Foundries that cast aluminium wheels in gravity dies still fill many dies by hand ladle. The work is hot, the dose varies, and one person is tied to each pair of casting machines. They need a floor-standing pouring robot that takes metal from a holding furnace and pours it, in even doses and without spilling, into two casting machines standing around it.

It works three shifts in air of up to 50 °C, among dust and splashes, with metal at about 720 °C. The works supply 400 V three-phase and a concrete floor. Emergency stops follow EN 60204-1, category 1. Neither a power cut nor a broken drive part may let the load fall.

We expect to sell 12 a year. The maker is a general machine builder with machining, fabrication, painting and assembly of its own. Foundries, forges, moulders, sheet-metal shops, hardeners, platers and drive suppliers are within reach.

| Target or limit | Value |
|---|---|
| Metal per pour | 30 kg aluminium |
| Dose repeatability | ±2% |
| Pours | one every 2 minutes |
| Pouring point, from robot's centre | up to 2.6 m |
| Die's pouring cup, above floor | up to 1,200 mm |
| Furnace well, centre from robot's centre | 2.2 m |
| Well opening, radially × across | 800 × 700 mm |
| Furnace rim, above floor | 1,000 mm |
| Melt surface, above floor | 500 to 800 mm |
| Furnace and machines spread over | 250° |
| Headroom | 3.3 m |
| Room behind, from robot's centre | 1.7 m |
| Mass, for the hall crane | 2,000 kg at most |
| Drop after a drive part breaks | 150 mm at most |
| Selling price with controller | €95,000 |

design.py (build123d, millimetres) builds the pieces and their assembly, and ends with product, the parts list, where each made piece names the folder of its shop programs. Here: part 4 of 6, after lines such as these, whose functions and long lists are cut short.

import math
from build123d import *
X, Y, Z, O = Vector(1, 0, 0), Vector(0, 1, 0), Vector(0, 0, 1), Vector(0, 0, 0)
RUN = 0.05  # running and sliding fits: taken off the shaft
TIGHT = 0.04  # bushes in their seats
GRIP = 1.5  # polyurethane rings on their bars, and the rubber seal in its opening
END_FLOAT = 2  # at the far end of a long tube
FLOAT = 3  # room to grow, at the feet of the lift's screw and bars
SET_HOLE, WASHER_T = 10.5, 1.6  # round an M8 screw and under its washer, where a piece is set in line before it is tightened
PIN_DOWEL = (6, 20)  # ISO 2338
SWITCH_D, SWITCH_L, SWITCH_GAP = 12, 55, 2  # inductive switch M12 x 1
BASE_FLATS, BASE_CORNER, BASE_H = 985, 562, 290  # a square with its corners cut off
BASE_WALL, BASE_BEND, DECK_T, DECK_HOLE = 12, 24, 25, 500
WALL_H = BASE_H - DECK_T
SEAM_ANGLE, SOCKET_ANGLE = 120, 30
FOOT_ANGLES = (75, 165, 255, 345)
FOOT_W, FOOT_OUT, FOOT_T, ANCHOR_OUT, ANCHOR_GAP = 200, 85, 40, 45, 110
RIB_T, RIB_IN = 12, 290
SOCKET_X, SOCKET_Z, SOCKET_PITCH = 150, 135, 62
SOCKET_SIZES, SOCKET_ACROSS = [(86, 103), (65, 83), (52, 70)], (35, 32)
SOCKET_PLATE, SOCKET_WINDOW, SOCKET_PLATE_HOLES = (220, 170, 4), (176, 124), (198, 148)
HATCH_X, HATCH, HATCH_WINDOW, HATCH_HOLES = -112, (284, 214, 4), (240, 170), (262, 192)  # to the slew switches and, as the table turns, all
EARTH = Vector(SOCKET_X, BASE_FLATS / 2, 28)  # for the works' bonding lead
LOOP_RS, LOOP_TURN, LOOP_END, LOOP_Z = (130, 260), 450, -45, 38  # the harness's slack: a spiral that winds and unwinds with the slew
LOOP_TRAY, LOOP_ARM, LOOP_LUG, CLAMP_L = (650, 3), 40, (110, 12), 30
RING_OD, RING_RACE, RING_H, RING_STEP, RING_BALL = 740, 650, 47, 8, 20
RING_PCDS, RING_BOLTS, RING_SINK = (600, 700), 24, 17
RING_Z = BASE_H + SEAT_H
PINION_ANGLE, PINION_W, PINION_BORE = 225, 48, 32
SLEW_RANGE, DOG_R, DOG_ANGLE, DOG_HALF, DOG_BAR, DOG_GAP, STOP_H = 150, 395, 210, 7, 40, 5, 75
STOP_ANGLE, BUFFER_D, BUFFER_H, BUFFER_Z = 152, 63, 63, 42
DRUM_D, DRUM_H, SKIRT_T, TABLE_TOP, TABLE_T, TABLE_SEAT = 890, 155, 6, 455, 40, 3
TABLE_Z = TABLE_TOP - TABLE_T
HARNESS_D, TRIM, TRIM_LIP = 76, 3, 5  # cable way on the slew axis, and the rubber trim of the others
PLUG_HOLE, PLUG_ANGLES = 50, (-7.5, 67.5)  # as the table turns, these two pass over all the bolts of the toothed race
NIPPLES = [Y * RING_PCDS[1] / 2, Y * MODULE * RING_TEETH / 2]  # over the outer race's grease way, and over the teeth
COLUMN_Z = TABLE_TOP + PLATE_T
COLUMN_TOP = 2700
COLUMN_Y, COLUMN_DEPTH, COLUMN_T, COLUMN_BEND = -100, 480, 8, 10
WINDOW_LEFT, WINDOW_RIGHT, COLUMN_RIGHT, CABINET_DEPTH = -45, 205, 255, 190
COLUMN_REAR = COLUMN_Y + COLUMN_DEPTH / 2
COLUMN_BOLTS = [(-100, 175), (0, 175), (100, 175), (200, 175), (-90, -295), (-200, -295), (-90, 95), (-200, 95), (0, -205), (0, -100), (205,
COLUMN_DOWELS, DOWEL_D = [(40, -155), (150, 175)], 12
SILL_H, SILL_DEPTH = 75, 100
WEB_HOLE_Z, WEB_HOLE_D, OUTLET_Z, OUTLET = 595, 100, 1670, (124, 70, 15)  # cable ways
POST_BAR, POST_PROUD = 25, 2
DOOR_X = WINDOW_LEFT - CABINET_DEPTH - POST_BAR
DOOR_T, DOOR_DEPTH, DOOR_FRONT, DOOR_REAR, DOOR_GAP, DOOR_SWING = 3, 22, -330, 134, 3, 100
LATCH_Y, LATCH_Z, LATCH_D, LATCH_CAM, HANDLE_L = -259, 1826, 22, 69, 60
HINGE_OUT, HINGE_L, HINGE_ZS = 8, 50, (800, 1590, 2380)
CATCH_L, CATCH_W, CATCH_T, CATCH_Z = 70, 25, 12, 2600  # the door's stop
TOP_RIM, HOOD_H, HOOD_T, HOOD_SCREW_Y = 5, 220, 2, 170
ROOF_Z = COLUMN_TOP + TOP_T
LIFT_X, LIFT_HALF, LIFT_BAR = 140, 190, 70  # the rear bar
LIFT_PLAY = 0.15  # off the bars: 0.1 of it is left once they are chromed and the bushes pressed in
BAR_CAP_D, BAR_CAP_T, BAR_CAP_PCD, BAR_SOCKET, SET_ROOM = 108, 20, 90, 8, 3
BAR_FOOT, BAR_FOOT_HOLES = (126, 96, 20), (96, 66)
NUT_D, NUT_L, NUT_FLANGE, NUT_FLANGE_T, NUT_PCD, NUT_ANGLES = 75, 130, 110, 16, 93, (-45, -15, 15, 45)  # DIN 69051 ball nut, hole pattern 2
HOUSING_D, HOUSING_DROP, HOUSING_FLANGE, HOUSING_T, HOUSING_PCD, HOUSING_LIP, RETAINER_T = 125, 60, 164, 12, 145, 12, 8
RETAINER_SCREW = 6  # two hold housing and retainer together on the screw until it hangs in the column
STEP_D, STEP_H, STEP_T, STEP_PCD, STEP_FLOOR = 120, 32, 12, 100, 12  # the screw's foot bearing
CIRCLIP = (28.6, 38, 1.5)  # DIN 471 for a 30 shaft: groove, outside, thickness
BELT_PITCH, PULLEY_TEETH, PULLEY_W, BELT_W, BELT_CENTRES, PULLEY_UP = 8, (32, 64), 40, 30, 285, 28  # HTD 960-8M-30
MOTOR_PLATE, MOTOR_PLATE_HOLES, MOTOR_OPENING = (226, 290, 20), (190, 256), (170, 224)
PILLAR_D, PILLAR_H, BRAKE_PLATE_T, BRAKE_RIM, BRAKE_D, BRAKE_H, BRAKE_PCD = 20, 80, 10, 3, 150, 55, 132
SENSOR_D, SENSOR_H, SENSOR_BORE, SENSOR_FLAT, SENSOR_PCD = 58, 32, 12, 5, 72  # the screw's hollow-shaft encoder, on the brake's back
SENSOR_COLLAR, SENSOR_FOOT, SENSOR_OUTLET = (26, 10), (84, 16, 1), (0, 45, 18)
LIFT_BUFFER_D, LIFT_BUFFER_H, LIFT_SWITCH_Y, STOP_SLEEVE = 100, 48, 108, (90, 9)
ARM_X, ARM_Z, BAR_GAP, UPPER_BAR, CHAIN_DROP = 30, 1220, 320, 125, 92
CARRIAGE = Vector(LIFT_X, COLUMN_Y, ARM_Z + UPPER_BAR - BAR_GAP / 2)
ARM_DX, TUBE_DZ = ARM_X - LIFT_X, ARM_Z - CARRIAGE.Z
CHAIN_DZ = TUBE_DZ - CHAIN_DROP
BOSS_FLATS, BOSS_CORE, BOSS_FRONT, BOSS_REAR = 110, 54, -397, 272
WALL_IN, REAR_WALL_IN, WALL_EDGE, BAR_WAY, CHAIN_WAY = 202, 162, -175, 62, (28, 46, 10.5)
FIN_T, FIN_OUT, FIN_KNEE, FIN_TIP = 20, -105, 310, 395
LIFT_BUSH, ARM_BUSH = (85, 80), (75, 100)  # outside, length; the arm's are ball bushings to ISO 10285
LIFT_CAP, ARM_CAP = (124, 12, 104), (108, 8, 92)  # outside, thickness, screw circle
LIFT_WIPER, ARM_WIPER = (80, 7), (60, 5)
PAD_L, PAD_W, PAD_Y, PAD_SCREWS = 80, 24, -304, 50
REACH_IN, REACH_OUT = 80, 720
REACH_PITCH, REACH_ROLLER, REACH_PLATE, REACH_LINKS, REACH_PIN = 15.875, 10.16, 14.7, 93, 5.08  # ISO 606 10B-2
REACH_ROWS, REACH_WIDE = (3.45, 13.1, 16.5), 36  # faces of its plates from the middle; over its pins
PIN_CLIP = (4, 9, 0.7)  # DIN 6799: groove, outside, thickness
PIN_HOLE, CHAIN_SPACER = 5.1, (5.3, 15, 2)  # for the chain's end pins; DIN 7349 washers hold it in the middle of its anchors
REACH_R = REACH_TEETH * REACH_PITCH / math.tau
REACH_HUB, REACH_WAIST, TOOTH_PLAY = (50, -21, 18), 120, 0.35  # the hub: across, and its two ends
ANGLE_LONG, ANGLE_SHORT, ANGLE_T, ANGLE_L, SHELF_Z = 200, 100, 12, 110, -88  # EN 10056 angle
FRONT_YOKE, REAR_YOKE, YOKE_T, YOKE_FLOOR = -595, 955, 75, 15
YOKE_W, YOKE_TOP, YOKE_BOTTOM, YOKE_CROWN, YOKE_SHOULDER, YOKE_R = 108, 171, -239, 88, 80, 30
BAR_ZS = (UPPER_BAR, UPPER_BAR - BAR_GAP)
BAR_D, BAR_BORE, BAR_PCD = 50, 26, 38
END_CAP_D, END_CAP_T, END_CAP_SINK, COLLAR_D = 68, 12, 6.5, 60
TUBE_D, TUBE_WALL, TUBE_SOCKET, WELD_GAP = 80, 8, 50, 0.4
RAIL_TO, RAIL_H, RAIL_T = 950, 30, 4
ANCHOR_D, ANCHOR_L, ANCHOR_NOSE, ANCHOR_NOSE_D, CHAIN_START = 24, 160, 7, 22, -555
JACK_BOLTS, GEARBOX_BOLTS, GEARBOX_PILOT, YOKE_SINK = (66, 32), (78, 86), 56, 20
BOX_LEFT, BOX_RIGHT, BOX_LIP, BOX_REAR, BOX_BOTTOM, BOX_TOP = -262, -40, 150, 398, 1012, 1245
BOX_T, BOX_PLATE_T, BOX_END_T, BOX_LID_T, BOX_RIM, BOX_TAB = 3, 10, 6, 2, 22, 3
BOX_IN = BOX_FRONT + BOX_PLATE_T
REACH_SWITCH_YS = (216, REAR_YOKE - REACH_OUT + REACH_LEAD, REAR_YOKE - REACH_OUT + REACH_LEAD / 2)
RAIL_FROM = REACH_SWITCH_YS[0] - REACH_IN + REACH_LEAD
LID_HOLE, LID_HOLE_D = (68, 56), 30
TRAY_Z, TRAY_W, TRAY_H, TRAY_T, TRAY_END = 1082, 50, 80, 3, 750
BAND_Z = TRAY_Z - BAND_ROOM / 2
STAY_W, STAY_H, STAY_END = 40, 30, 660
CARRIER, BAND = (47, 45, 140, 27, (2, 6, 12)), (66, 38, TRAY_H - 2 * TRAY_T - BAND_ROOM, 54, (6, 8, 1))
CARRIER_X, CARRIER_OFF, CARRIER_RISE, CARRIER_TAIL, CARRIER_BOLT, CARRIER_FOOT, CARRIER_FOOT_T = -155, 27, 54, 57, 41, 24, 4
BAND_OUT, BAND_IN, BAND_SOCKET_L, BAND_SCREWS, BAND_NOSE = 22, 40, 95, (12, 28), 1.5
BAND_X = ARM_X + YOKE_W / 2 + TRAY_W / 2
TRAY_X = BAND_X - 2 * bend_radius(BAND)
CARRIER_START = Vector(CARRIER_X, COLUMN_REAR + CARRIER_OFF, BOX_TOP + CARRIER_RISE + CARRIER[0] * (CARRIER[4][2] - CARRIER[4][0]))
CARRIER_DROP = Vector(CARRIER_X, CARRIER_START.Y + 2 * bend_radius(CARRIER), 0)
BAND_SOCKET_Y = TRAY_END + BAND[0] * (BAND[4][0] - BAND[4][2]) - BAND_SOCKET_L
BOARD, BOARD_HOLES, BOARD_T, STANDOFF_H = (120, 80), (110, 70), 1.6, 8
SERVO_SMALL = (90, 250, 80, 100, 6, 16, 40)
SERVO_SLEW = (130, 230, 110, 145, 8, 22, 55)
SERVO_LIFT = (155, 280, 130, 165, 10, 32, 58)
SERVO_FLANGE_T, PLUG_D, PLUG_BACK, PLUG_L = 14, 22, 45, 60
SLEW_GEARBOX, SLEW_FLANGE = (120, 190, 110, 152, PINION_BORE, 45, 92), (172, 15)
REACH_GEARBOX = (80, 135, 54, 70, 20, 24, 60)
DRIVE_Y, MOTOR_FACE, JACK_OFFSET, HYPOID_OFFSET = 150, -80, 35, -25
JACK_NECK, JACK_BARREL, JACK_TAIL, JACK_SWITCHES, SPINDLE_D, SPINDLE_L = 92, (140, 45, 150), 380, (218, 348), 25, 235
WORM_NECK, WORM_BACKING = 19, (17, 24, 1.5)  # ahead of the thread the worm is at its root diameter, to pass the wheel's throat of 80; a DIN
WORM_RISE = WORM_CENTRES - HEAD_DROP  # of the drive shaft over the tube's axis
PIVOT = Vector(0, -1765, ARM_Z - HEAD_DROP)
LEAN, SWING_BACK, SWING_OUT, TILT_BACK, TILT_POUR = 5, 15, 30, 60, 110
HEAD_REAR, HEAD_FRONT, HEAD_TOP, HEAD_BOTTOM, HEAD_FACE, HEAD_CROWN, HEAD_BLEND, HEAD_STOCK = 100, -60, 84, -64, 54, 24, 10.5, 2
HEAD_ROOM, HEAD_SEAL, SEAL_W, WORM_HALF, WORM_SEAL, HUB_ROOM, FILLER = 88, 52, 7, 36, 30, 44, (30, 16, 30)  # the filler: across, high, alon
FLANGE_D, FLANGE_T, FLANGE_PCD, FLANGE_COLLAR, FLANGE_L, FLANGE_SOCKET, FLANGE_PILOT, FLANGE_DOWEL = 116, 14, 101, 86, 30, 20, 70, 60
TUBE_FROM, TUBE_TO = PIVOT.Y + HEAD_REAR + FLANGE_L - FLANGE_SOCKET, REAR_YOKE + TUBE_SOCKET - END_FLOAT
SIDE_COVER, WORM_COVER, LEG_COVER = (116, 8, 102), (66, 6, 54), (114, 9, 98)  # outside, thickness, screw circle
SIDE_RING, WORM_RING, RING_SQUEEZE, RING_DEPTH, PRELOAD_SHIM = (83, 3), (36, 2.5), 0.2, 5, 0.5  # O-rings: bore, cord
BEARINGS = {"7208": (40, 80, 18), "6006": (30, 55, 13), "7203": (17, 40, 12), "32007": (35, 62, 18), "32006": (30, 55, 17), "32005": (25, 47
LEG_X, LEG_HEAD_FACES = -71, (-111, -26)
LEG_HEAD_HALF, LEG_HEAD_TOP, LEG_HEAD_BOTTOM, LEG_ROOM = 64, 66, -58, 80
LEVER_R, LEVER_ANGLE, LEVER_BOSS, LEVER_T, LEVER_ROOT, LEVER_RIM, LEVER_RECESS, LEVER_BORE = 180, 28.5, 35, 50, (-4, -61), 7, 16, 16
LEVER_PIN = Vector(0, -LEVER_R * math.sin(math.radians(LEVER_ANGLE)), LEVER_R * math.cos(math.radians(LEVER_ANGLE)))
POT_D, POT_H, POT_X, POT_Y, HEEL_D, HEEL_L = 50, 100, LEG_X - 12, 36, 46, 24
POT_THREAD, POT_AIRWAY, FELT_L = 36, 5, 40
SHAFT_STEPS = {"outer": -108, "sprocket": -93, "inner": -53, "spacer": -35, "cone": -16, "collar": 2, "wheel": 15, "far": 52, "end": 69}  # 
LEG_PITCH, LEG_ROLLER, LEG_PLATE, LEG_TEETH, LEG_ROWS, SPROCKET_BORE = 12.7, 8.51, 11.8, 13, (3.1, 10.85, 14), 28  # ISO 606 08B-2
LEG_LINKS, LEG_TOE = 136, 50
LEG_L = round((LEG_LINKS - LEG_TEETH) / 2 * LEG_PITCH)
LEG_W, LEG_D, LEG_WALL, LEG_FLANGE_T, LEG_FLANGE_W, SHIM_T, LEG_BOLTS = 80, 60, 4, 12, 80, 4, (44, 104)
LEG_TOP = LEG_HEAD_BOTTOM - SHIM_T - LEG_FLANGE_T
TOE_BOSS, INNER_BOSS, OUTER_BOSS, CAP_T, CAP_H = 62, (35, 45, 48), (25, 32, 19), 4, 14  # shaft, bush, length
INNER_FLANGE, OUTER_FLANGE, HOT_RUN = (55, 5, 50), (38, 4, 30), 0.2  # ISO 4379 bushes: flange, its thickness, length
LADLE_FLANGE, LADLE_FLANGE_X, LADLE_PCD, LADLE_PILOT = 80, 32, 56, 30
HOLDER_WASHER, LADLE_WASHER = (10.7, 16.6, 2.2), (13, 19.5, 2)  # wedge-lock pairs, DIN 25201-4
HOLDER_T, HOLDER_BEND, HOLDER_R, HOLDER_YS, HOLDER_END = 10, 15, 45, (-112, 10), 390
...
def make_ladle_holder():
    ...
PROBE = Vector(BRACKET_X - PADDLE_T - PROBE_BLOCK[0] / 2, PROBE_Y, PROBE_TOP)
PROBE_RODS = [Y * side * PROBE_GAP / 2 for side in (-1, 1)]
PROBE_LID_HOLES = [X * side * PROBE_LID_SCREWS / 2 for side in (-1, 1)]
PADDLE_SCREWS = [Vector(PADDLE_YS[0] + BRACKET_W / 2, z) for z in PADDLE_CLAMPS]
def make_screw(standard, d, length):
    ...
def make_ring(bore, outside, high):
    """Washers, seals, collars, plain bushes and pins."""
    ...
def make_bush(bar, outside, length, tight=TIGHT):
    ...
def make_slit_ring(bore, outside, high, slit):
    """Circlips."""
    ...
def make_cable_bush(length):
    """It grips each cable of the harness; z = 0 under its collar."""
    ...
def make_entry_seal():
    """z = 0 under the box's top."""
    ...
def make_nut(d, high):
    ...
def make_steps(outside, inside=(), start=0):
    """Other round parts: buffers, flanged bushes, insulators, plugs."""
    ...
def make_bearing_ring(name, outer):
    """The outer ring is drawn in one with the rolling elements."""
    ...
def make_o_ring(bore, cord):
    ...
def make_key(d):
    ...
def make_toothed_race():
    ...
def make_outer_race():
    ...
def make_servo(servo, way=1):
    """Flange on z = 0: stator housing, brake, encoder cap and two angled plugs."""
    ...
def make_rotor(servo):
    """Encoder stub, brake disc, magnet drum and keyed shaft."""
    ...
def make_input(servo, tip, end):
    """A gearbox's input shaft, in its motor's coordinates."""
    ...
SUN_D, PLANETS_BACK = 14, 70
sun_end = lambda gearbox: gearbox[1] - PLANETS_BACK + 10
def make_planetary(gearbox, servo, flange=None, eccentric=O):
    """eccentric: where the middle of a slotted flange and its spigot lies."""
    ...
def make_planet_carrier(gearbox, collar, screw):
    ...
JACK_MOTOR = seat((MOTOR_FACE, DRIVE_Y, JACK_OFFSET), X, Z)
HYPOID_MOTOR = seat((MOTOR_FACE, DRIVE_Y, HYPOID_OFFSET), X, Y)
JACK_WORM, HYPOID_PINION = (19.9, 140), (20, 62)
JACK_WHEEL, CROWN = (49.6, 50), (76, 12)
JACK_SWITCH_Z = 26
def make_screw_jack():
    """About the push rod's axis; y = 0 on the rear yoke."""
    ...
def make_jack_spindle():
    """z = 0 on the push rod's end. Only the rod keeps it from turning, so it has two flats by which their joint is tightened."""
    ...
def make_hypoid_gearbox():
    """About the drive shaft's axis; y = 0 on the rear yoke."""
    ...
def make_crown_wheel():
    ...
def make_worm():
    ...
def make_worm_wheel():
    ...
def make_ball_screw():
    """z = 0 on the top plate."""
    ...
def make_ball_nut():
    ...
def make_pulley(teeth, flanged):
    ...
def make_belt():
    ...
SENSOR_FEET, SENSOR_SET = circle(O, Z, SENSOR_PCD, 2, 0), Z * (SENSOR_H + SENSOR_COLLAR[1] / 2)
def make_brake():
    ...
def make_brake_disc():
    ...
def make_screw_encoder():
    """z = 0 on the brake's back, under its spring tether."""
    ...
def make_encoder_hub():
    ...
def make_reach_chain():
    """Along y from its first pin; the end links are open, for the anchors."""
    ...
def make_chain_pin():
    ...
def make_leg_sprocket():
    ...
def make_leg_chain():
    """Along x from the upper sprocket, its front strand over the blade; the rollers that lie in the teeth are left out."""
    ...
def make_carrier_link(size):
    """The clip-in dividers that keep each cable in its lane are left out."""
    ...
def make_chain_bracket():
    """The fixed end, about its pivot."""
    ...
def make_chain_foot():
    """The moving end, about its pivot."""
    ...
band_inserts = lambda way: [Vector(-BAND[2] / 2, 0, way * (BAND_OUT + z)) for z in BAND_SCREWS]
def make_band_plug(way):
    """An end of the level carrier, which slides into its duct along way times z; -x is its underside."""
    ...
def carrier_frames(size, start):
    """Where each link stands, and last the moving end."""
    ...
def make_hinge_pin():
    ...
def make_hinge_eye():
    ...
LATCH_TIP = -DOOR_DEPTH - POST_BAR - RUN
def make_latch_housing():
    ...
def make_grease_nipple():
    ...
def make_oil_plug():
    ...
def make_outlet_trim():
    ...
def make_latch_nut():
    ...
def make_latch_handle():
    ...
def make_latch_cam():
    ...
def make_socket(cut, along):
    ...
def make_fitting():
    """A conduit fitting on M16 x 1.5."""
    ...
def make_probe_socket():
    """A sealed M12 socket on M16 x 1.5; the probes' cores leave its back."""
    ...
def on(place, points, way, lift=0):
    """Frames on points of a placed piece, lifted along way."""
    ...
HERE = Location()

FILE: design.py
SOCKET_WALL = Rot(Z=SOCKET_ANGLE - 90)
PANEL, HATCH_AT = (SOCKET_WALL * seat((x, BASE_FLATS / 2, SOCKET_Z), Y) for x in (SOCKET_X, HATCH_X))
LOOP = loop_frames()
LUG_AT = seat(LOOP[-1].position, -polar(1, LOOP_END + 90))
FEET = [Rot(Z=a) * Pos(X=BASE_CORNER) for a in FOOT_ANGLES]
FLOOR_STUDS = [s for foot in FEET for s in on(foot, ANCHORS, Z)]
STOP_POSTS = [Rot(Z=DOG_ANGLE + side * (STOP_ANGLE + DOG_HALF)) * Pos(DOG_R, side * (BUFFER_H + DOG_BAR / 2), BASE_H) * Rot(Z=90 + 90 * side) for side in (-1, 1)]
SLEW_DRIVE = seat(PINION + Z * (TABLE_TOP + SLEW_GEARBOX[1]), -Z, -X)
PINION_Z = RING_Z + RING_H - PINION_W
ROOF, ROOF_SCREW = Pos(Z=ROOF_Z), Pos(SCREW + Z * ROOF_Z)
LIFT_DRIVE = Pos(LIFT_MOTOR + Z * ROOF_Z)
BAR_FOOT_AT = Pos(LIFT_BARS[1] + Z * (COLUMN_Z + SILL_H))
BRAKE = ROOF_SCREW * Pos(Z=PILLAR_H + BRAKE_PLATE_T)
SENSOR = BRAKE * Pos(Z=BRAKE_H)
HINGES = [Vector(DOOR_X - HINGE_OUT, DOOR_REAR + HINGE_OUT, z) for z in HINGE_ZS]
LATCH = Vector(DOOR.X, LATCH_Y, LATCH_Z)
SLIDE = Pos(CARRIAGE)
REACH_MOTOR = seat(CARRIAGE + REACH_DRIVE - Z * (ANGLE_T + REACH_GEARBOX[1]), Z, Y)
CHAIN = Vector(ARM_X, CHAIN_START, ARM_Z - CHAIN_DROP)
CHAIN_END = CHAIN + Y * REACH_LINKS * REACH_PITCH
MESH = Rot(Z=-math.degrees((CHAIN_START - REACH_MOTOR.position.Y) % REACH_PITCH / REACH_R))  # a gap on the nearest roller
SPROCKET = Pos(CARRIAGE + REACH_DRIVE + Z * (CHAIN_DZ - SHELF_Z)) * MESH
LID = Pos(BOX_MID + Z * (BOX_BOTTOM - BOX_LID_T))
FRONT, REAR = Pos(ARM_X, FRONT_YOKE, ARM_Z), Pos(ARM_X, REAR_YOKE, ARM_Z)
HYPOID, JACK = (REAR * Pos(0, YOKE_T, z) for z in (WORM_RISE, UPPER_BAR))
END_CAPS = on(FRONT, [Z * z for z in BAR_ZS], -Y, YOKE_T) + on(REAR, [Z * BAR_ZS[1]], Y, YOKE_T)
PROBE_PLUG = END_CAPS[2] * Pos(Z=END_CAP_T + M12_MOUTH)
HEAD_AT, SHAFT = Pos(PIVOT), seat(PIVOT, X)
WORM_AXIS = seat(PIVOT + WORM, Y)
LEG = Pos(PIVOT) * Rot(X=-LEAN)
TILT = (LEG * Pos(Z=-LEG_L)).position
TOE = seat(TILT, X)
LEVER_EYE = (LEG * Pos(LEVER_PIN)).position + X * ARM_X
ROD_Z = ARM_Z + UPPER_BAR
CLEVIS = Vector(ARM_X, LEVER_EYE.Y + math.sqrt(LINK_L**2 - (LEVER_EYE.Z - ROD_Z) ** 2), ROD_Z)
LINK = (LEVER_EYE - CLEVIS).normalized()
ROD_START = CLEVIS + Y * PUSH_EYE_L
PROBES, PADDLE = Pos(PIVOT + PROBE), HEAD_AT * seat(X * BRACKET_X, X)
PROBE_FLOOR = PROBES * Pos(Z=-PROBE_ROOM[2])
CAP_SEATS = lambda ends: [SLIDE * seat(point, way) for point, way in ends]
TUBE_X = ARM_X - TUBE_D / 2
CHAIN_LINKS = carrier_frames(CARRIER, Pos(CARRIER_START))
BAND_START = seat((TRAY_X, TRAY_END + BAND_OUT, BAND_Z), Y, Z)
BAND_LINKS = carrier_frames(BAND, BAND_START)
LATCH_AT, CLEVIS_WASHER = seat(LATCH, -X), seat(CLEVIS + X * CLEVIS_BAR / 2, X)
SHELL = Pos(BOX_MID.X, BOX_REAR, BOX_BOTTOM + BOX_END_T) * Rot(Z=180)
PULLEYS = [place * Pos(Z=PULLEY_UP) for place in (LIFT_DRIVE, ROOF_SCREW)]

# The sensing face of each switch, the way its tail points, and how far behind the face its lock nut begins.
# A hidden gap is set by screwing the switch in until it touches, and two turns back.
SWITCHES = (
    [(p + Z * (BASE_H + DOG_GAP - SWITCH_GAP), -Z, DECK_T + DOG_GAP - SWITCH_GAP) for p in SLEW_SWITCHES]
    + [(Vector(LIFT_X + WALL_EDGE - SWITCH_GAP, LIFT_SWITCH_Y, z), -X, LIFT_X + WALL_EDGE - SWITCH_GAP - WINDOW_LEFT + COLUMN_T) for z in LIFT_SWITCH_ZS]
    + [(Vector(x - SWITCH_GAP, y, ARM_Z), -X, x - SWITCH_GAP - BOX_RIGHT + nut) for (x, nut), y in zip([(TUBE_X - RAIL_T, -6)] + 2 * [(ARM_X - YOKE_W / 2, BOX_T)], REACH_SWITCH_YS)]  # they see the rail and the rear yoke
    + [(JACK.position + Vector(0, y, SPINDLE_D / 2 + SWITCH_GAP), Z, JACK_SWITCH_Z - SPINDLE_D / 2 - SWITCH_GAP) for y in JACK_SWITCHES]
)
SMALL_MOTORS = [REACH_MOTOR, JACK * JACK_MOTOR, HYPOID * HYPOID_MOTOR]
motor_screws = lambda place, servo: on(place, circle(O, Z, servo[3], 4), -Z, SERVO_FLANGE_T)
cap_screws = lambda places, cap, start=45: [s for place in places for s in on(place, circle(O, Z, cap[2], 4, start), Z, cap[1])]
SIDE_COVER_AT, WORM_COVER_AT = HEAD_AT * seat(X * (ARM_X + HEAD_FACE), X), HEAD_AT * seat(WORM + Y * HEAD_FRONT, -Y)
LEG_COVER_AT = LEG * seat(X * LEG_HEAD_FACES[0], -X)
HEAD_WASHER, TOE_WASHER = seat(PIVOT + X * SHAFT_STEPS["outer"], -X), seat(TILT + X * TOE_END, -X)
LEG_END = LEG * Pos(LEG_X, 0, -LEG_L - LEG_TOE)

# name: standard, thread, length, body, places. All go in with thread locker, but for the earth screw and those at the hot foot of the leg.
# These are stainless, to grow as holder and shaft do; the ladle's and the holder's have wedge-lock washers, and the toe screw is staked.
SCREWS = {
    "Panel screw": ("ISO4762", 6, 16, "base", on(PANEL, corners(O, Z, *SOCKET_PLATE_HOLES), Z, SOCKET_PLATE[2])),
    "Hatch screw": ("ISO4762", 6, 16, "base", on(HATCH_AT, corners(O, Z, *HATCH_HOLES), Z, HATCH[2])),
    "Earth screw": ("ISO4762", 8, 12, "base", on(SOCKET_WALL, [EARTH], Y, WASHER_T)),
    "Socket screw": ("ISO4762", 4, 10, "base", on(PANEL, SOCKET_HOLES, Z, SOCKET_PLATE[2] + 5)),
    "Race bolt": ("ISO4762", 16, 55, "base", on(HERE, ring_bolts(RING_PCDS[0], RING_Z + RING_H - RING_SINK), Z)),
    "Table bolt": ("ISO4762", 16, 65, "column", on(HERE, ring_bolts(RING_PCDS[1], RING_Z + RING_STEP), -Z)),
    "Column bolt": ("ISO4762", 16, 45, "column", on(HERE, COLUMN_BOLTS, Z, COLUMN_Z)),
    "Pinion screw": ("ISO10642", 12, 35, "slew pinion", on(HERE, [PINION + Z * PINION_Z], -Z, 10)),
    "Slew gearbox screw": ("ISO4762", 10, 30, "column", on(HERE, gearbox_bolts(TABLE_TOP), Z, SLEW_FLANGE[1] + WASHER_T)),
    "Slew motor screw": ("ISO4762", 8, 25, "column", motor_screws(SLEW_DRIVE, SERVO_SLEW)),
    "Step screw": ("ISO4762", 8, 25, "column", on(HERE, circle(SCREW, Z, STEP_PCD, 4), Z, COLUMN_Z + STEP_T + WASHER_T)),
    "Bar foot screw": ("ISO4762", 8, 35, "column", on(BAR_FOOT_AT, corners(O, Z, *BAR_FOOT_HOLES), Z, BAR_FOOT[2] + WASHER_T)),
    "Bar cap screw": ("ISO4762", 8, 35, "column", on(ROOF, [p for bar in LIFT_BARS for p in circle(bar, Z, BAR_CAP_PCD, 4)], Z, BAR_CAP_T + WASHER_T)),
    "Lift bar screw": ("ISO4762", 16, 40, "column", on(ROOF, LIFT_BARS, Z, BAR_CAP_T)),
    "Retainer screw": ("ISO4762", RETAINER_SCREW, 16, "column", on(ROOF_SCREW, retainer_screws(HOUSING_T), Z, RETAINER_T)),
    "Housing screw": ("ISO7380", 8, 35, "column", on(ROOF_SCREW, circle(O, Z, HOUSING_PCD, 6, 0), Z, HOUSING_T + RETAINER_T + WASHER_T)),
    "Lift motor screw": ("ISO4762", 10, 30, "column", motor_screws(LIFT_DRIVE, SERVO_LIFT)),
    "Motor plate screw": ("ISO4762", 10, 40, "column", on(LIFT_DRIVE, corners(O, Z, *MOTOR_PLATE_HOLES), Z, MOTOR_PLATE[2])),
    "Pillar screw": ("ISO4762", 8, 110, "column", on(BRAKE, pillars(O), Z)),
    "Brake screw": ("ISO4762", 6, 65, "column", on(BRAKE, circle(O, Z, BRAKE_PCD, 3, 0), Z, BRAKE_H)),
    "Encoder screw": ("ISO4762", 4, 8, "column", on(SENSOR, SENSOR_FEET, Z, SENSOR_FOOT[2])),
    "Encoder hub screw": ("ISO4026", 4, 8, "lift screw", on(SENSOR, [SENSOR_SET], Y, SENSOR_FLAT + 8)),
    "Hood screw": ("ISO7380", 6, 12, "column", [seat(p + Z * COLUMN_TOP + way * HOOD_T, way) for p, way in HOOD_SCREWS]),
    "Carrier screw": ("ISO7380", 6, 12, "column", on(HERE, CARRIER_BOLTS, Y, CARRIER_OFF - CARRIER[1] / 2)),
    "Latch screw": ("ISO7380", 6, 12, "latch", on(LATCH_AT, [Z * LATCH_TIP], -Z, 4)),
    "Motor pulley screw": ("ISO4026", 8, 16, "lift rotor", on(PULLEYS[0], [Z * PULLEY_W / 2], Y, 32)),
    "Screw pulley screw": ("ISO4026", 8, 16, "lift screw", on(PULLEYS[1], [Z * PULLEY_W / 2], Y, 32)),
    "Lift cap screw": ("ISO10642", 6, 25, "carriage", cap_screws(CAP_SEATS(SLEEVE_ENDS), LIFT_CAP)),
    "Arm cap screw": ("ISO10642", 6, 20, "carriage", cap_screws(CAP_SEATS(BOSS_ENDS), ARM_CAP)),
    "Ball nut screw": ("ISO4762", 10, 35, "carriage", on(SLIDE, NUT_BOLTS, Z, NUT_FLANGE_T)),
    "Pad screw": ("ISO4762", 5, 25, "carriage", on(SLIDE, PAD_HOLES, Z, 15)),
    "Bracket screw": ("ISO4762", 10, 35, "carriage", on(SLIDE, ANGLE_HOLES, -X)),
    "Shoe screw": ("ISO4762", 8, 45, "carriage", on(SLIDE, shifted(SHOE_HOLES, SHOE), Z, 35)),
    "Reach gearbox screw": ("ISO4762", 6, 25, "carriage", on(SLIDE, circle(REACH_DRIVE, Z, REACH_GEARBOX[3], 4), Z)),
    "Reach motor screw": ("ISO4762", 6, 25, "carriage", motor_screws(REACH_MOTOR, SERVO_SMALL)),
    "Sprocket screw": ("ISO10642", 8, 20, "reach sprocket", on(SPROCKET, [O], Z, REACH_HUB[2] + 6)),
    "Box screw": ("ISO4762", 12, 30, "carriage", on(SLIDE, LUG_HOLES, Y, BOX_PLATE_T)),
    "Lid screw": ("ISO7380", 5, 8, "carriage", on(LID, LID_SCREWS, -Z)),
    "Board screw": ("ISO4762", 3, 6, "carriage", on(LID, corners(O, Z, *BOARD_HOLES), Z, STANDOFF_H + BOARD_T)),
    "Carrier foot screw": ("ISO7380", 6, 10, "carriage", on(Pos(CARRIER_DROP), CARRIER_FEET, Z, BOX_TOP + CARRIER_FOOT_T)),
    "Tray screw": ("ISO7380", 5, 10, "carriage", on(BAND_START, band_inserts(-1), -X, TRAY_T)),
    "Band screw": ("ISO7380", 5, 10, "arm", on(BAND_LINKS[-1], band_inserts(1), -X, TRAY_T)),
    "End cap screw": ("ISO4762", 6, 35, "arm", [s for cap in END_CAPS for s in on(cap, circle(O, Z, BAR_PCD, 4), Z, END_CAP_T - END_CAP_SINK)]),
    "Guide bar screw": ("ISO4762", 6, 30, "arm", on(JACK, circle(O, Y, BAR_PCD, 4), Y)),
    "Gearbox screw": ("ISO4762", 8, 70, "arm", on(REAR, REAR_BOLTS, -Y, -YOKE_SINK)),
    "Arm motor screw": ("ISO4762", 6, 25, "arm", [s for place in SMALL_MOTORS[1:] for s in motor_screws(place, SERVO_SMALL)]),
    "Flange screw": ("ISO4762", 8, 30, "arm", on(HEAD_AT, FLANGE_BOLTS, Y, FLANGE_T)),
    "Side cover screw": ("ISO4762", 6, 20, "arm", cap_screws([SIDE_COVER_AT], SIDE_COVER)),
    "Worm cover screw": ("ISO4762", 5, 16, "arm", cap_screws([WORM_COVER_AT], WORM_COVER)),
    "Probe bracket screw": ("ISO4762", 8, 35, "arm", on(HEAD_AT, BRACKET_HOLES, Y, BRACKET_W)),
    "Probe clamp screw": ("ISO4762", 8, 25, "arm", on(PADDLE, PADDLE_SCREWS, -Z, PADDLE_T + WASHER_T)),
    "Probe block screw": ("ISO4762", 6, 16, "arm", on(PROBES, [(PROBE_BLOCK[0] / 2, 0, z) for z in PROBE_BOLTS], X, PADDLE_T)),
    "Probe lid screw": ("ISO4762", 4, 12, "arm", on(PROBES, PROBE_LID_HOLES, Z, PROBE_LID_T)),
    "Terminal screw": ("ISO4762", 5, 16, "arm", on(PROBE_FLOOR, PROBE_RODS, Z, INSULATOR_HEAD + TAG_T)),
    "Insulator screw": ("ISO4762", 4, 14, "arm", on(PROBE_FLOOR, [O], Z, INSULATOR_HEAD + 1)),
    "Hanger screw": ("ISO4762", 6, 16, "arm", on(HERE, [(ARM_X, HANGER_Y - HANGER_SCREW, ARM_Z)], -Z, TUBE_D / 2 + 8)),
    "Rod stud": ("ROD", 12, 45, "push rod", on(HERE, [ROD_START], Y, 24)),
    "Clevis screw": ("ISO10642", 8, 20, "link", on(CLEVIS_WASHER, [O], Z, 6)),
    "Head shaft screw": ("ISO10642", 8, 20, "head shaft", on(HEAD_WASHER, [O], Z, 6)),
    "Leg cover screw": ("ISO10642", 5, 20, "leg", cap_screws([LEG_COVER_AT], LEG_COVER, 0)),
    "Leg screw": ("ISO4762", 10, 40, "leg", on(LEG, leg_bolts(LEG_TOP), -Z)),
    "Chain jack screw": ("ISO4026", 8, LEG_FLANGE_T + SHIM_T, "leg", on(LEG, shifted(CHAIN_JACKS, Vector(LEG_X, 0, LEG_TOP)), -Z)),
    "Leg cap screw": ("ISO7380", 4, 12, "leg", [LEG_END * seat(Z * CAP_H / 2 + way * LEG_W / 2, way) for way in (Y, -Y)]),
    "Lever screw": ("ISO4762", 10, 25, "leg", on(LEG, [LEVER_PIN], -X, 4 - LEG_HEAD_FACES[0])),
    "Toe screw": ("ISO10642", 8, 20, "ladle", on(TOE_WASHER, [O], Z, 6)),
    "Holder screw": ("ISO4762", 10, 25, "ladle", on(TOE, circle(O, Z, LADLE_PCD, 4), Z, LADLE_FLANGE_X + HOLDER_T + HOLDER_WASHER[2])),
    "Ladle bolt": ("ISO4017", 12, 30, "ladle", on(Pos(TILT + X * LADLE_X), LADLE_HOLES, Z, HOLDER_T + LADLE_WASHER[2])),
}
# the screws that have a washer: its bore, outside and thickness
WASHERS = dict.fromkeys(("Earth screw", "Step screw", "Bar foot screw", "Bar cap screw", "Housing screw", "Probe clamp screw"), (8.4, 16, WASHER_T))
WASHERS |= {"Holder screw": HOLDER_WASHER, "Ladle bolt": LADLE_WASHER, "Insulator screw": (4.3, 12, 1), "Slew gearbox screw": (10.5, 18, WASHER_T)}
washer_of = lambda screw: screw.rsplit(" ", 1)[0] + " washer"


def copies(piece, places):
    return [place * piece for place in places]


def screws(name):
    standard, d, length, _, places = SCREWS[name]
    return copies(make_screw(standard, d, length), places)


def washers(name):
    return copies(make_ring(*WASHERS[name]), [place * Pos(Z=-WASHERS[name][2]) for place in SCREWS[name][4]])


if __name__ == "__main__":
    STEP_AT = [Pos(SCREW + Z * (COLUMN_Z + STEP_FLOOR))]
    THRUST_AT = [ROOF_SCREW * Pos(Z=THRUST_Z + k * BEARINGS["7208"][2]) for k in (0, 1)]
    WORM_BEARINGS = [WORM_AXIS * Pos(Z=z) for z in (WORM_HALF, -WORM_HALF - BEARINGS["7203"][2])]
    along = lambda step: SHAFT * Pos(Z=SHAFT_STEPS[step])
    dry_bush = lambda size, flange, t, length: make_steps([(size[1] + TIGHT, 0), (flange, t)], [(size[0], t)], t - length)
    NUT_FACES = [(FRONT_YOKE, Y, 0), (FRONT_YOKE - YOKE_T, -Y, 4), (FRONT_YOKE - YOKE_T, -Y, 16), (REAR_YOKE, -Y, 0), (REAR_YOKE + YOKE_T, Y, 4)]
    HUBS = [seat((ARM_X, y, ARM_Z + WORM_RISE), way) for y, way in ((HUB_FRONT, Y), (HUB_REAR - END_FLOAT, -Y))]

    assembly = Compound(children=[
        Rot(Z=SEAM_ANGLE) * make_base_wall(),  # Base wall-1
        SOCKET_WALL * make_socket_wall(),  # Socket wall-1
        Pos(Z=WALL_H) * make_deck(),  # Deck-1
        *copies(make_base_rib(), [Rot(Z=a) * seat(Y * RIB_T / 2, -Y) for a in FOOT_ANGLES]),  # Base rib
        *copies(make_foot(), FEET),  # Foot
        Rot(Z=FOOT_ANGLES[0]) * make_loop_tray(),  # Loop tray-1
        LUG_AT * make_loop_lug(),  # Loop lug-1
        LOOP[-1] * make_cable_bush(CLAMP_L),  # Clamp bush-1
        *copies(make_steps([(20, 24)], start=-FOOT_T), FLOOR_STUDS),  # Floor stud
        *copies(make_ring(21, 37, 3), FLOOR_STUDS),  # Floor washer
        *copies(make_nut(20, 18), [stud * Pos(Z=3) for stud in FLOOR_STUDS]),  # Floor nut
        Pos(Z=BASE_H) * make_ring_seat(),  # Ring seat-1
        *copies(make_stop_post(), STOP_POSTS),  # Stop post
        *copies(make_steps([(10, 0), (BUFFER_D, BUFFER_H)], start=-25), [post * seat((0, DOG_BAR / 2, BUFFER_Z), Y) for post in STOP_POSTS]),  # Slew buffer
        PANEL * make_socket_plate(),  # Socket plate-1
        PANEL * Pos(SOCKETS[0] + Z * SOCKET_PLATE[2]) * make_socket(*SOCKET_SIZES[0]),  # Power socket-1
        PANEL * Pos(SOCKETS[1] + Z * SOCKET_PLATE[2]) * make_socket(*SOCKET_SIZES[1]),  # Encoder socket-1
        PANEL * Pos(SOCKETS[2] + Z * SOCKET_PLATE[2]) * make_socket(*SOCKET_SIZES[2]),  # Signal socket-1
        HATCH_AT * make_hatch(),  # Hatch-1
        Pos(Z=RING_Z) * make_toothed_race(),  # Toothed race-1
        Pos(Z=RING_Z) * make_outer_race(),  # Outer race-1
        Pos(Z=TABLE_Z) * make_table(),  # Table-1
        *copies(make_grease_nipple(), on(HERE, NIPPLES, Z, TABLE_TOP) + on(SLIDE, [NUT_SEAT + NUT_NIPPLE], -X)),  # Grease nipple
        *copies(make_steps([(PLUG_HOLE + 0.4, 0), (PLUG_HOLE + 5, 2)], [(PLUG_HOLE - 6, 0), (0, 2)], -15), on(HERE, PLUG_HOLES, Z, TABLE_TOP)),  # Table plug
        Pos(Z=TABLE_TOP - DRUM_H) * make_skirt(),  # Skirt-1

        Rot(Z=DOG_ANGLE) * Pos(DOG_R, 0, TABLE_Z - DOG_H) * make_stop_dog(),  # Stop dog-1
        Pos(PINION + Z * PINION_Z) * Rot(Z=PINION_ANGLE) * make_pinion(),  # Pinion-1
        seat(PINION + Z * PINION_Z, -Z) * make_pinion_washer(),  # Pinion washer-1
        SLEW_DRIVE * make_planetary(SLEW_GEARBOX, SERVO_SLEW, SLEW_FLANGE, Plane(SLEW_DRIVE).to_local_coords(SLEW_SPIGOT + Z * SLEW_DRIVE.position.Z)),  # Slew gearbox-1
        SLEW_DRIVE * make_input(SERVO_SLEW, SUN_D, sun_end(SLEW_GEARBOX)),  # Slew sun-1
        seat(SLEW_DRIVE.position, -Z, polar(1, PINION_ANGLE)) * make_planet_carrier(SLEW_GEARBOX, TABLE_TOP - PINION_Z - PINION_W, 12),  # Slew output-1
        SLEW_DRIVE * make_servo(SERVO_SLEW),  # Slew motor-1
        SLEW_DRIVE * make_rotor(SERVO_SLEW),  # Slew rotor-1
        Pos(Z=TABLE_TOP) * make_foot_plate(),  # Foot plate-1
        *copies(make_ring(0, DOWEL_D, 40), on(HERE, COLUMN_DOWELS, Z, TABLE_TOP - 17)),  # Column dowel
        Pos(COLUMN_RIGHT, COLUMN_Y, COLUMN_Z) * Rot(Z=90) * make_column_side(),  # Column side-1
        Pos(WINDOW_LEFT, COLUMN_Y, COLUMN_Z) * Rot(Z=90) * make_cabinet(),  # Cabinet-1
        Pos(Z=COLUMN_Z) * make_cable_bush(COLUMN_Z - TABLE_Z),  # Axis bush-1
        seat((WINDOW_LEFT, 0, WEB_HOLE_Z), -X) * make_steps([(WEB_HOLE_D + 2 * TRIM_LIP, 0), (WEB_HOLE_D + 0.2, COLUMN_T), (WEB_HOLE_D + 2 * TRIM_LIP, COLUMN_T + 2)], [(WEB_HOLE_D - 2 * TRIM, COLUMN_T + 2)], -2),  # Web trim-1
        seat((CARRIER_X, COLUMN_REAR, OUTLET_Z), -Y) * make_outlet_trim(),  # Outlet trim-1
        Pos(LIFT_BARS[0] + Z * COLUMN_Z) * make_sill(),  # Sill-1
        Pos(LIFT_BARS[1] + Z * COLUMN_Z) * make_rear_sill(),  # Rear sill-1
        *copies(make_door_post(), [Pos(DOOR_X + POST_BAR / 2, COLUMN_Y + side * ((COLUMN_DEPTH - POST_BAR) / 2 + POST_PROUD), COLUMN_Z) for side in (-1, 1)]),  # Door post
        Pos(Z=COLUMN_TOP) * make_top_plate(),  # Top plate-1
        Pos(0, COLUMN_Y, COLUMN_TOP + HOOD_H) * Rot(X=180) * make_hood(),  # Hood-1
        seat(DOOR, X, Z) * make_door(),  # Door-1
        Pos(HINGES[0].X, HINGES[0].Y, CATCH_Z) * make_door_stop(),  # Door stop-1
        *copies(make_hinge_pin(), map(Pos, HINGES)),  # Hinge pin
        *copies(make_hinge_eye(), map(Pos, HINGES)),  # Hinge eye
        LATCH_AT * make_latch_housing(),  # Latch housing-1
        LATCH_AT * Pos(Z=-DOOR_T - 6) * make_latch_nut(),  # Latch nut-1
        LATCH_AT * make_latch_handle(),  # Latch handle-1
        LATCH_AT * make_latch_cam(),  # Latch cam-1
        *copies(make_lift_bar(), on(HERE, LIFT_BARS, Z, COLUMN_Z + FLOAT)),  # Lift bar
        *copies(make_bar_cap(), on(ROOF, LIFT_BARS, Z)),  # Bar cap
        BAR_FOOT_AT * make_bar_foot(),  # Bar foot-1
        BAR_FOOT_AT * Pos(Z=BAR_FOOT[2]) * make_stop_sleeve(),  # Stop sleeve-1
        *copies(make_ring(LIFT_BAR + SET_ROOM, LIFT_BUFFER_D, LIFT_BUFFER_H), [Pos(LIFT_BARS[1] + Z * STEP_TOP), Pos(LIFT_BARS[0] + Z * (COLUMN_TOP - LIFT_BUFFER_H))]),  # Lift buffer
        Pos(SCREW + Z * COLUMN_Z) * make_step_housing(),  # Step housing-1
        *copies(make_bearing_ring("6006", True), STEP_AT),  # Step bearing outer
        *copies(make_bearing_ring("6006", False), STEP_AT),  # Step bearing inner
        STEP_AT[0] * Pos(Z=-CIRCLIP[2]) * make_slit_ring(*CIRCLIP, 4),  # Step circlip-1
        ROOF_SCREW * make_ball_screw(),  # Ball screw-1
        SLIDE * Pos(NUT_SEAT) * make_ball_nut(),  # Ball nut-1
        ROOF_SCREW * make_screw_housing(),  # Screw housing-1
        *copies(make_bearing_ring("7208", True), THRUST_AT),  # Thrust bearing outer
        *copies(make_bearing_ring("7208", False), THRUST_AT),  # Thrust bearing inner
        THRUST_AT[1] * Pos(Z=BEARINGS["7208"][2]) * make_ring(40, 58, 9),  # Lock nut-1
        ROOF_SCREW * Pos(Z=HOUSING_T) * make_bearing_retainer(),  # Bearing retainer-1
        LIFT_DRIVE * make_motor_plate(),  # Motor plate-1
        LIFT_DRIVE * make_servo(SERVO_LIFT, -1),  # Lift motor-1
        LIFT_DRIVE * make_rotor(SERVO_LIFT),  # Lift rotor-1
        PULLEYS[0] * make_pulley(PULLEY_TEETH[0], True),  # Motor pulley-1
        PULLEYS[1] * make_pulley(PULLEY_TEETH[1], False),  # Screw pulley-1
        LIFT_DRIVE * Pos(Z=PULLEY_UP + (PULLEY_W - BELT_W) / 2) * make_belt(),  # Belt-1
        *copies(make_brake_pillar(), on(ROOF_SCREW, pillars(O), Z)),  # Brake pillar
        ROOF_SCREW * Pos(Z=PILLAR_H) * make_brake_plate(),  # Brake plate-1
        BRAKE * make_brake(),  # Brake-1
        BRAKE * make_brake_disc(),  # Brake disc-1
        SENSOR * make_screw_encoder(),  # Screw encoder-1
        SENSOR * make_encoder_hub(),  # Encoder hub-1
        SLIDE * Pos(Y=-LIFT_HALF) * make_front_sleeve(),  # Front sleeve-1
        SLIDE * Pos(Y=LIFT_HALF) * make_rear_sleeve(),  # Rear sleeve-1
        SLIDE * make_nut_bridge(),  # Nut bridge-1
        SLIDE * make_lower_beam(),  # Lower beam-1
        SLIDE * make_front_wall(),  # Front wall-1
        SLIDE * make_rear_wall(),  # Rear wall-1
        SLIDE * seat((ARM_DX, -SLEEVE_OUT, BAR_GAP / 2), -Y) * make_upper_boss(),  # Upper boss-1
        SLIDE * seat((ARM_DX, -SLEEVE_OUT, -BAR_GAP / 2), -Y) * make_lower_boss(),  # Lower boss-1
        *copies(make_fin(), [SLIDE * seat(Y * (FIN_T / 2 - LIFT_HALF - SLEEVE_FLAT), way) for way in (-Y, Y)]),  # Fin
        SLIDE * make_box_lug(),  # Box lug-1
        *copies(make_bush(LIFT_BAR, *LIFT_BUSH), [s * Pos(Z=-LIFT_BUSH[1]) for s in CAP_SEATS(SLEEVE_ENDS)]),  # Lift bush
        *copies(make_lift_cap(), CAP_SEATS(SLEEVE_ENDS)),  # Lift cap
        *copies(make_ring(LIFT_BAR - LIFT_PLAY, *LIFT_WIPER), CAP_SEATS(SLEEVE_ENDS)),  # Lift wiper
        *copies(make_bush(BAR_D, *ARM_BUSH, 0), [s * Pos(Z=-ARM_BUSH[1]) for s in CAP_SEATS(BOSS_ENDS)]),  # Arm bush
        *copies(make_arm_cap(), CAP_SEATS(BOSS_ENDS)),  # Arm cap
        *copies(make_ring(BAR_D - RUN, *ARM_WIPER), CAP_SEATS(BOSS_ENDS)),  # Arm wiper
        SLIDE * Pos(ARM_DX, PAD_Y, PAD_Z) * make_chain_pad(),  # Chain pad-1
        SLIDE * make_reach_bracket(),  # Reach bracket-1
        SLIDE * Pos(SHOE) * make_chain_shoe(),  # Chain shoe-1
        REACH_MOTOR * make_planetary(REACH_GEARBOX, SERVO_SMALL),  # Reach gearbox-1
        REACH_MOTOR * make_input(SERVO_SMALL, SUN_D, sun_end(REACH_GEARBOX)),  # Reach sun-1
        Pos(REACH_MOTOR.position) * MESH * make_planet_carrier(REACH_GEARBOX, 22, 8),  # Reach output-1
        SPROCKET * make_reach_sprocket(),  # Reach sprocket-1
        *copies(make_servo(SERVO_SMALL), SMALL_MOTORS),  # Servo motor
        *copies(make_rotor(SERVO_SMALL), SMALL_MOTORS),  # Servo rotor
        seat(Y * BOX_IN, -Y) * make_box_plate(),  # Box plate-1
        SHELL * make_box_shell(),  # Box shell-1
        SHELL * make_box_cheek(),  # Box cheek-1
        Pos(BOX_MID + Z * (BOX_TOP - BOX_END_T)) * make_box_top(),  # Box top-1
        Pos(CARRIER_DROP + Z * (BOX_TOP - BOX_END_T)) * make_entry_seal(),  # Entry seal-1
        Pos(BOX_MID + Z * BOX_BOTTOM) * make_box_rim(),  # Box rim-1
        LID * make_box_lid(),  # Box lid-1
        LID * Pos(*LID_HOLE) * make_steps([(LID_HOLE_D + 4, 0), (LID_HOLE_D, BOX_LID_T), (LID_HOLE_D + 3, BOX_LID_T + 2)], [(LID_HOLE_D - 7, BOX_LID_T + 2)], -2),  # Grommet-1
        *copies(make_ring(3, 4.2, STANDOFF_H), on(LID, corners(O, Z, *BOARD_HOLES), Z)),  # Standoff
        LID * Pos(Z=STANDOFF_H) * make_probe_board(),  # Probe board-1
        seat((TRAY_X, BOX_REAR, TRAY_Z), Y) * make_tray(),  # Tray-1
        seat((TRAY_X, BOX_REAR, TRAY_Z - (TRAY_H + STAY_H) / 2), Y) * make_tray_stay(),  # Tray stay-1
        Pos(CARRIER_START) * make_chain_bracket(),  # Chain bracket-1
        *copies(make_carrier_link(CARRIER), CHAIN_LINKS[:-1]),  # Chain link
        CHAIN_LINKS[-1] * make_chain_foot(),  # Chain foot-1
        BAND_START * make_band_plug(-1),  # Tray plug-1
        *copies(make_carrier_link(BAND), BAND_LINKS[:-1]),  # Band link
        BAND_LINKS[-1] * make_band_plug(1),  # Band plug-1
        FRONT * make_front_yoke(),  # Front yoke-1
        REAR * make_rear_yoke(),  # Rear yoke-1
        seat((BAND_X, BAND_SOCKET_Y, TRAY_Z), Y) * make_band_socket(),  # Band socket-1
        seat((ARM_X, TUBE_FROM, ARM_Z), Y, -X) * make_arm_tube(),  # Arm tube-1
        seat((TUBE_X - RAIL_T / 2, RAIL_FROM, ARM_Z), Y) * make_cam_rail(),  # Cam rail-1
        HEAD_AT * seat(TUBE_END, Y) * make_tube_flange(),  # Tube flange-1
        *copies(make_guide_bar(), on(FRONT, [Z * z for z in BAR_ZS], Y, YOKE_FLOOR - YOKE_T)),  # Guide bar
        *copies(make_ring(BAR_D - GRIP, COLLAR_D, CARRIAGE.Y + BOSS_FRONT - ARM_CAP[1] - REACH_IN - FRONT_YOKE), on(FRONT, [Z * z for z in BAR_ZS], Y)),  # Front collar
        *copies(make_ring(BAR_D - GRIP, COLLAR_D, REAR_YOKE - REACH_OUT - CARRIAGE.Y - BOSS_REAR - ARM_CAP[1]), on(REAR, [Z * z for z in BAR_ZS], -Y)),  # Rear collar
        END_CAPS[0] * make_rod_guide(),  # Rod guide-1
        *copies(make_cable_cap(), END_CAPS[1:]),  # Cable cap
        END_CAPS[1] * Pos(Z=END_CAP_T) * make_fitting(),  # Fitting-1
        END_CAPS[2] * Pos(Z=END_CAP_T) * make_probe_socket(),  # Probe socket-1
        PROBE_PLUG * make_steps([(12, 0), (M12_PLUG[0], M12_PLUG[1] - 12), (9, M12_PLUG[1])], start=-M12_NOSE),  # Probe plug-1
        Pos(CHAIN) * make_reach_chain(),  # Reach chain-1
        *copies(make_chain_anchor(), [seat(CHAIN, -Y, Z), seat(CHAIN_END, Y, Z)]),  # Chain anchor
        *copies(make_chain_pin(), on(HERE, [CHAIN, CHAIN_END], Z)),  # Chain pin
        *copies(make_ring(*CHAIN_SPACER), [s for way in (Z, -Z) for s in on(HERE, [CHAIN, CHAIN_END], way, ANCHOR_NOSE_D / 2)]),  # Chain spacer
        *copies(make_slit_ring(*PIN_CLIP, 0.84 * PIN_CLIP[0]), on(HERE, [CHAIN, CHAIN_END], Z, REACH_ROWS[2] + 0.1)),  # Chain clip
        *copies(make_ring(ANCHOR_D + 1, 44, 4), [seat((ARM_X, y, CHAIN.Z), way) for y, way, lift in NUT_FACES if lift == 4]),  # Anchor washer
        *copies(make_nut(ANCHOR_D, 12), [seat((ARM_X, y, CHAIN.Z), way) * Pos(Z=lift) for y, way, lift in NUT_FACES]),  # Anchor nut
        JACK * make_screw_jack(),  # Screw jack-1
        JACK * JACK_MOTOR * make_input(SERVO_SMALL, *JACK_WORM),  # Jack worm-1
        JACK * seat(Y * (DRIVE_Y - JACK_WHEEL[1] / 2), Y) * make_ring(SPINDLE_D + 0.1, *JACK_WHEEL),  # Jack nut-1
        seat(ROD_START + Y * ROD_L, Y) * make_jack_spindle(),  # Jack spindle-1
        HYPOID * make_hypoid_gearbox(),  # Hypoid gearbox-1
        HYPOID * HYPOID_MOTOR * make_input(SERVO_SMALL, *HYPOID_PINION),  # Hypoid pinion-1
        HYPOID * seat(O, Y) * make_crown_wheel(),  # Crown wheel-1
        seat(ROD_START, Y) * make_push_rod(),  # Push rod-1
        seat(CLEVIS, X, Y) * make_push_eye(),  # Push eye-1
        seat(CLEVIS - X * 10, X) * make_ring(PIN_D, EYE_BUSH + TIGHT, 20),  # Push eye bush-1
        seat(CLEVIS, X, LINK) * make_clevis(),  # Clevis-1
        seat(CLEVIS - X * CLEVIS_BAR / 2, X) * make_clevis_pin(),  # Clevis pin-1
        seat(CLEVIS + LINK * (CLEVIS_L - LINK_IN), LINK) * make_link_rod(),  # Link rod-1
        *copies(make_nut(ANCHOR_D, 12), [seat(CLEVIS + LINK * CLEVIS_L, LINK), seat(LEVER_EYE - LINK * ROD_EYE_L, -LINK)]),  # Link nut
        seat(LEVER_EYE, X, -LINK) * make_rod_eye(),  # Rod eye-1
        seat(LEVER_EYE - X * 15, X) * make_ring(PIN_D, EYE_BUSH + TIGHT, 30),  # Rod eye bush-1
        LEG * seat(LEVER_PIN + X * LEVER_END, X) * make_lever_pin(),  # Lever pin-1
        LEG * seat(LEVER_PIN + X * LEG_HEAD_FACES[0], -X) * make_ring(10.5, 25, 4),  # Lever washer-1
        HUBS[0] * Pos(Z=HUB_L) * make_drive_shaft(),  # Drive shaft-1
        *copies(make_shaft_hub(), HUBS),  # Shaft hub
        *copies(make_ring(0, HUB_PIN + TIGHT, DRIVE_TUBE[0]), [hub * seat((0, -DRIVE_TUBE[0] / 2, HUB_L + HUB_SPIGOT / 2), Y) for hub in HUBS]),  # Hub pin
        HEAD_AT * make_head_box(),  # Head box-1
        HEAD_AT * Pos(FILLER_AT) * make_steps([(10, 0), (18, 6), FILLER[:2]], start=-10),  # Filler plug-1
        WORM_AXIS * make_worm(),  # Worm-1
        WORM_AXIS * Pos(8, 0, HUB_FRONT - PIVOT.Y + WORM_KEY) * make_key(16),  # Worm key-1
        SHAFT * make_worm_wheel(),  # Worm wheel-1
        *copies(make_bearing_ring("7203", True), WORM_BEARINGS),  # Worm bearing outer
        *copies(make_bearing_ring("7203", False), WORM_BEARINGS),  # Worm bearing inner
        WORM_BEARINGS[0] * Pos(Z=BEARINGS["7203"][2] + 3) * make_ring(17, WORM_SEAL + TIGHT, SEAL_W),  # Worm seal-1
        WORM_BEARINGS[0] * Pos(Z=-WORM_BACKING[2]) * make_ring(WORM_BACKING[0] + RUN, *WORM_BACKING[1:]),  # Worm ring-1
        WORM_BEARINGS[1] * Pos(Z=-PRELOAD_SHIM) * make_ring(28, BEARINGS["7203"][1], PRELOAD_SHIM),  # Worm shim-1
        WORM_COVER_AT * make_worm_cover(),  # Worm cover-1
        WORM_COVER_AT * Pos(Z=-RING_DEPTH) * make_o_ring(*WORM_RING),  # Worm cover ring-1
        SHAFT * make_head_shaft(),  # Head shaft-1
        along("cone") * make_bearing_ring("32007", True),  # Near cup-1
        along("cone") * make_bearing_ring("32007", False),  # Near cone-1
        along("far") * make_bearing_ring("32006", True),  # Far cup-1
        along("far") * make_bearing_ring("32006", False),  # Far cone-1
        along("end") * make_ring(45, BEARINGS["32006"][1], PRELOAD_SHIM),  # Cup shim-1
        SIDE_COVER_AT * make_side_cover(),  # Side cover-1
        SIDE_COVER_AT * Pos(Z=-RING_DEPTH) * make_o_ring(*SIDE_RING),  # Side cover ring-1
        along("spacer") * make_seal_sleeve(),  # Seal sleeve-1
        *copies(make_ring(42, HEAD_SEAL + TIGHT, SEAL_W), [SHAFT * Pos(Z=z) for z in (ARM_X - HEAD_FACE, LEG_HEAD_FACES[1] - SEAL_W)]),  # Head seal
        *copies(make_key(SPROCKET_BORE), [SHAFT * Pos(15, 0, WHEEL_KEY), *[axis * Pos(SPROCKET_BORE / 2, 0, SPROCKET_KEY) for axis in (SHAFT, TOE)]]),  # Key
        LEG * make_leg_head(),  # Leg head-1
        LEG * make_lever(),  # Lever-1
        LEG * seat(LEVER_PIN + X * (LEG_HEAD_FACES[0] + LEVER_T), X) * make_lever_boss(),  # Lever boss-1
        LEG * seat((POT_X, LEG_HEAD_HALF, 0), Y) * make_heel(),  # Heel-1
        along("inner") * make_bearing_ring("32007", True),  # Leg bearing outer-1
        along("inner") * make_bearing_ring("32007", False),  # Leg bearing inner-1
        along("outer") * make_bearing_ring("32005", True),  # Cover bearing outer-1
        along("outer") * make_bearing_ring("32005", False),  # Cover bearing inner-1
        *copies(make_leg_sprocket(), [axis * Pos(Z=LEG_X) for axis in (SHAFT, TOE)]),  # Leg sprocket
        LEG * seat(X * LEG_X, X, -Z) * make_leg_chain(),  # Leg chain-1
        *copies(make_head_washer(), [HEAD_WASHER, SPROCKET * Pos(Z=REACH_HUB[2]), CLEVIS_WASHER]),  # Head washer
        along("outer") * Pos(Z=-PRELOAD_SHIM) * make_ring(37, BEARINGS["32005"][1], PRELOAD_SHIM),  # Cover shim-1
        LEG_COVER_AT * make_leg_cover(),  # Leg cover-1
        LEG * Pos(POT) * make_breather_pot(),  # Breather pot-1
        LEG * Pos(POT + Z * 8) * make_ring(0, POT_THREAD - 1, FELT_L),  # Pot felt-1
        LEG * Pos(POT + Z * (POT_H - 6)) * make_pot_lid(),  # Pot lid-1

        *copies(make_tension_shim(), [LEG * Pos(LEG_X, 0, LEG_HEAD_BOTTOM - SHIM_T) * Rot(Z=a) for a in (0, 180)]),  # Tension shim
        LEG * Pos(LEG_X, 0, LEG_TOP) * make_leg_flange(),  # Leg flange-1
        LEG_END * make_leg_tube(),  # Leg tube-1
        LEG * Pos(X=LEG_X) * make_chain_blade(),  # Chain blade-1
        *copies(make_oil_plug(), on(LEG, [OILER], Z) + on(LEG_END, [-Z * CAP_T], -Z)),  # Oil plug
        LEG * Pos(Z=-LEG_L) * make_tilt_stop(),  # Tilt stop-1
        TOE * Pos(Z=LEG_X + LEG_D / 2) * make_inner_boss(),  # Inner boss-1
        TOE * Pos(Z=TOE_FACES[0]) * make_outer_boss(),  # Outer boss-1
        TOE * Pos(Z=TOE_FACES[1]) * dry_bush(INNER_BOSS, *INNER_FLANGE),  # Inner dry bush-1
        seat(TILT + X * TOE_FACES[0], -X) * dry_bush(OUTER_BOSS, *OUTER_FLANGE),  # Outer dry bush-1
        LEG_END * make_leg_cap(),  # Leg cap-1
        TOE * make_ladle_shaft(),  # Ladle shaft-1
        TOE_WASHER * make_toe_washer(),  # Toe washer-1
        *copies(make_ring(0, *PIN_DOWEL), on(HEAD_AT, HEAD_DOWEL, Y, -PIN_DOWEL[1] / 2) + on(TOE, TOE_DOWELS, Z, LADLE_FLANGE_X - PIN_DOWEL[1] / 2)),  # Dowel
        Pos(TILT) * make_ladle_holder(),  # Ladle holder-1
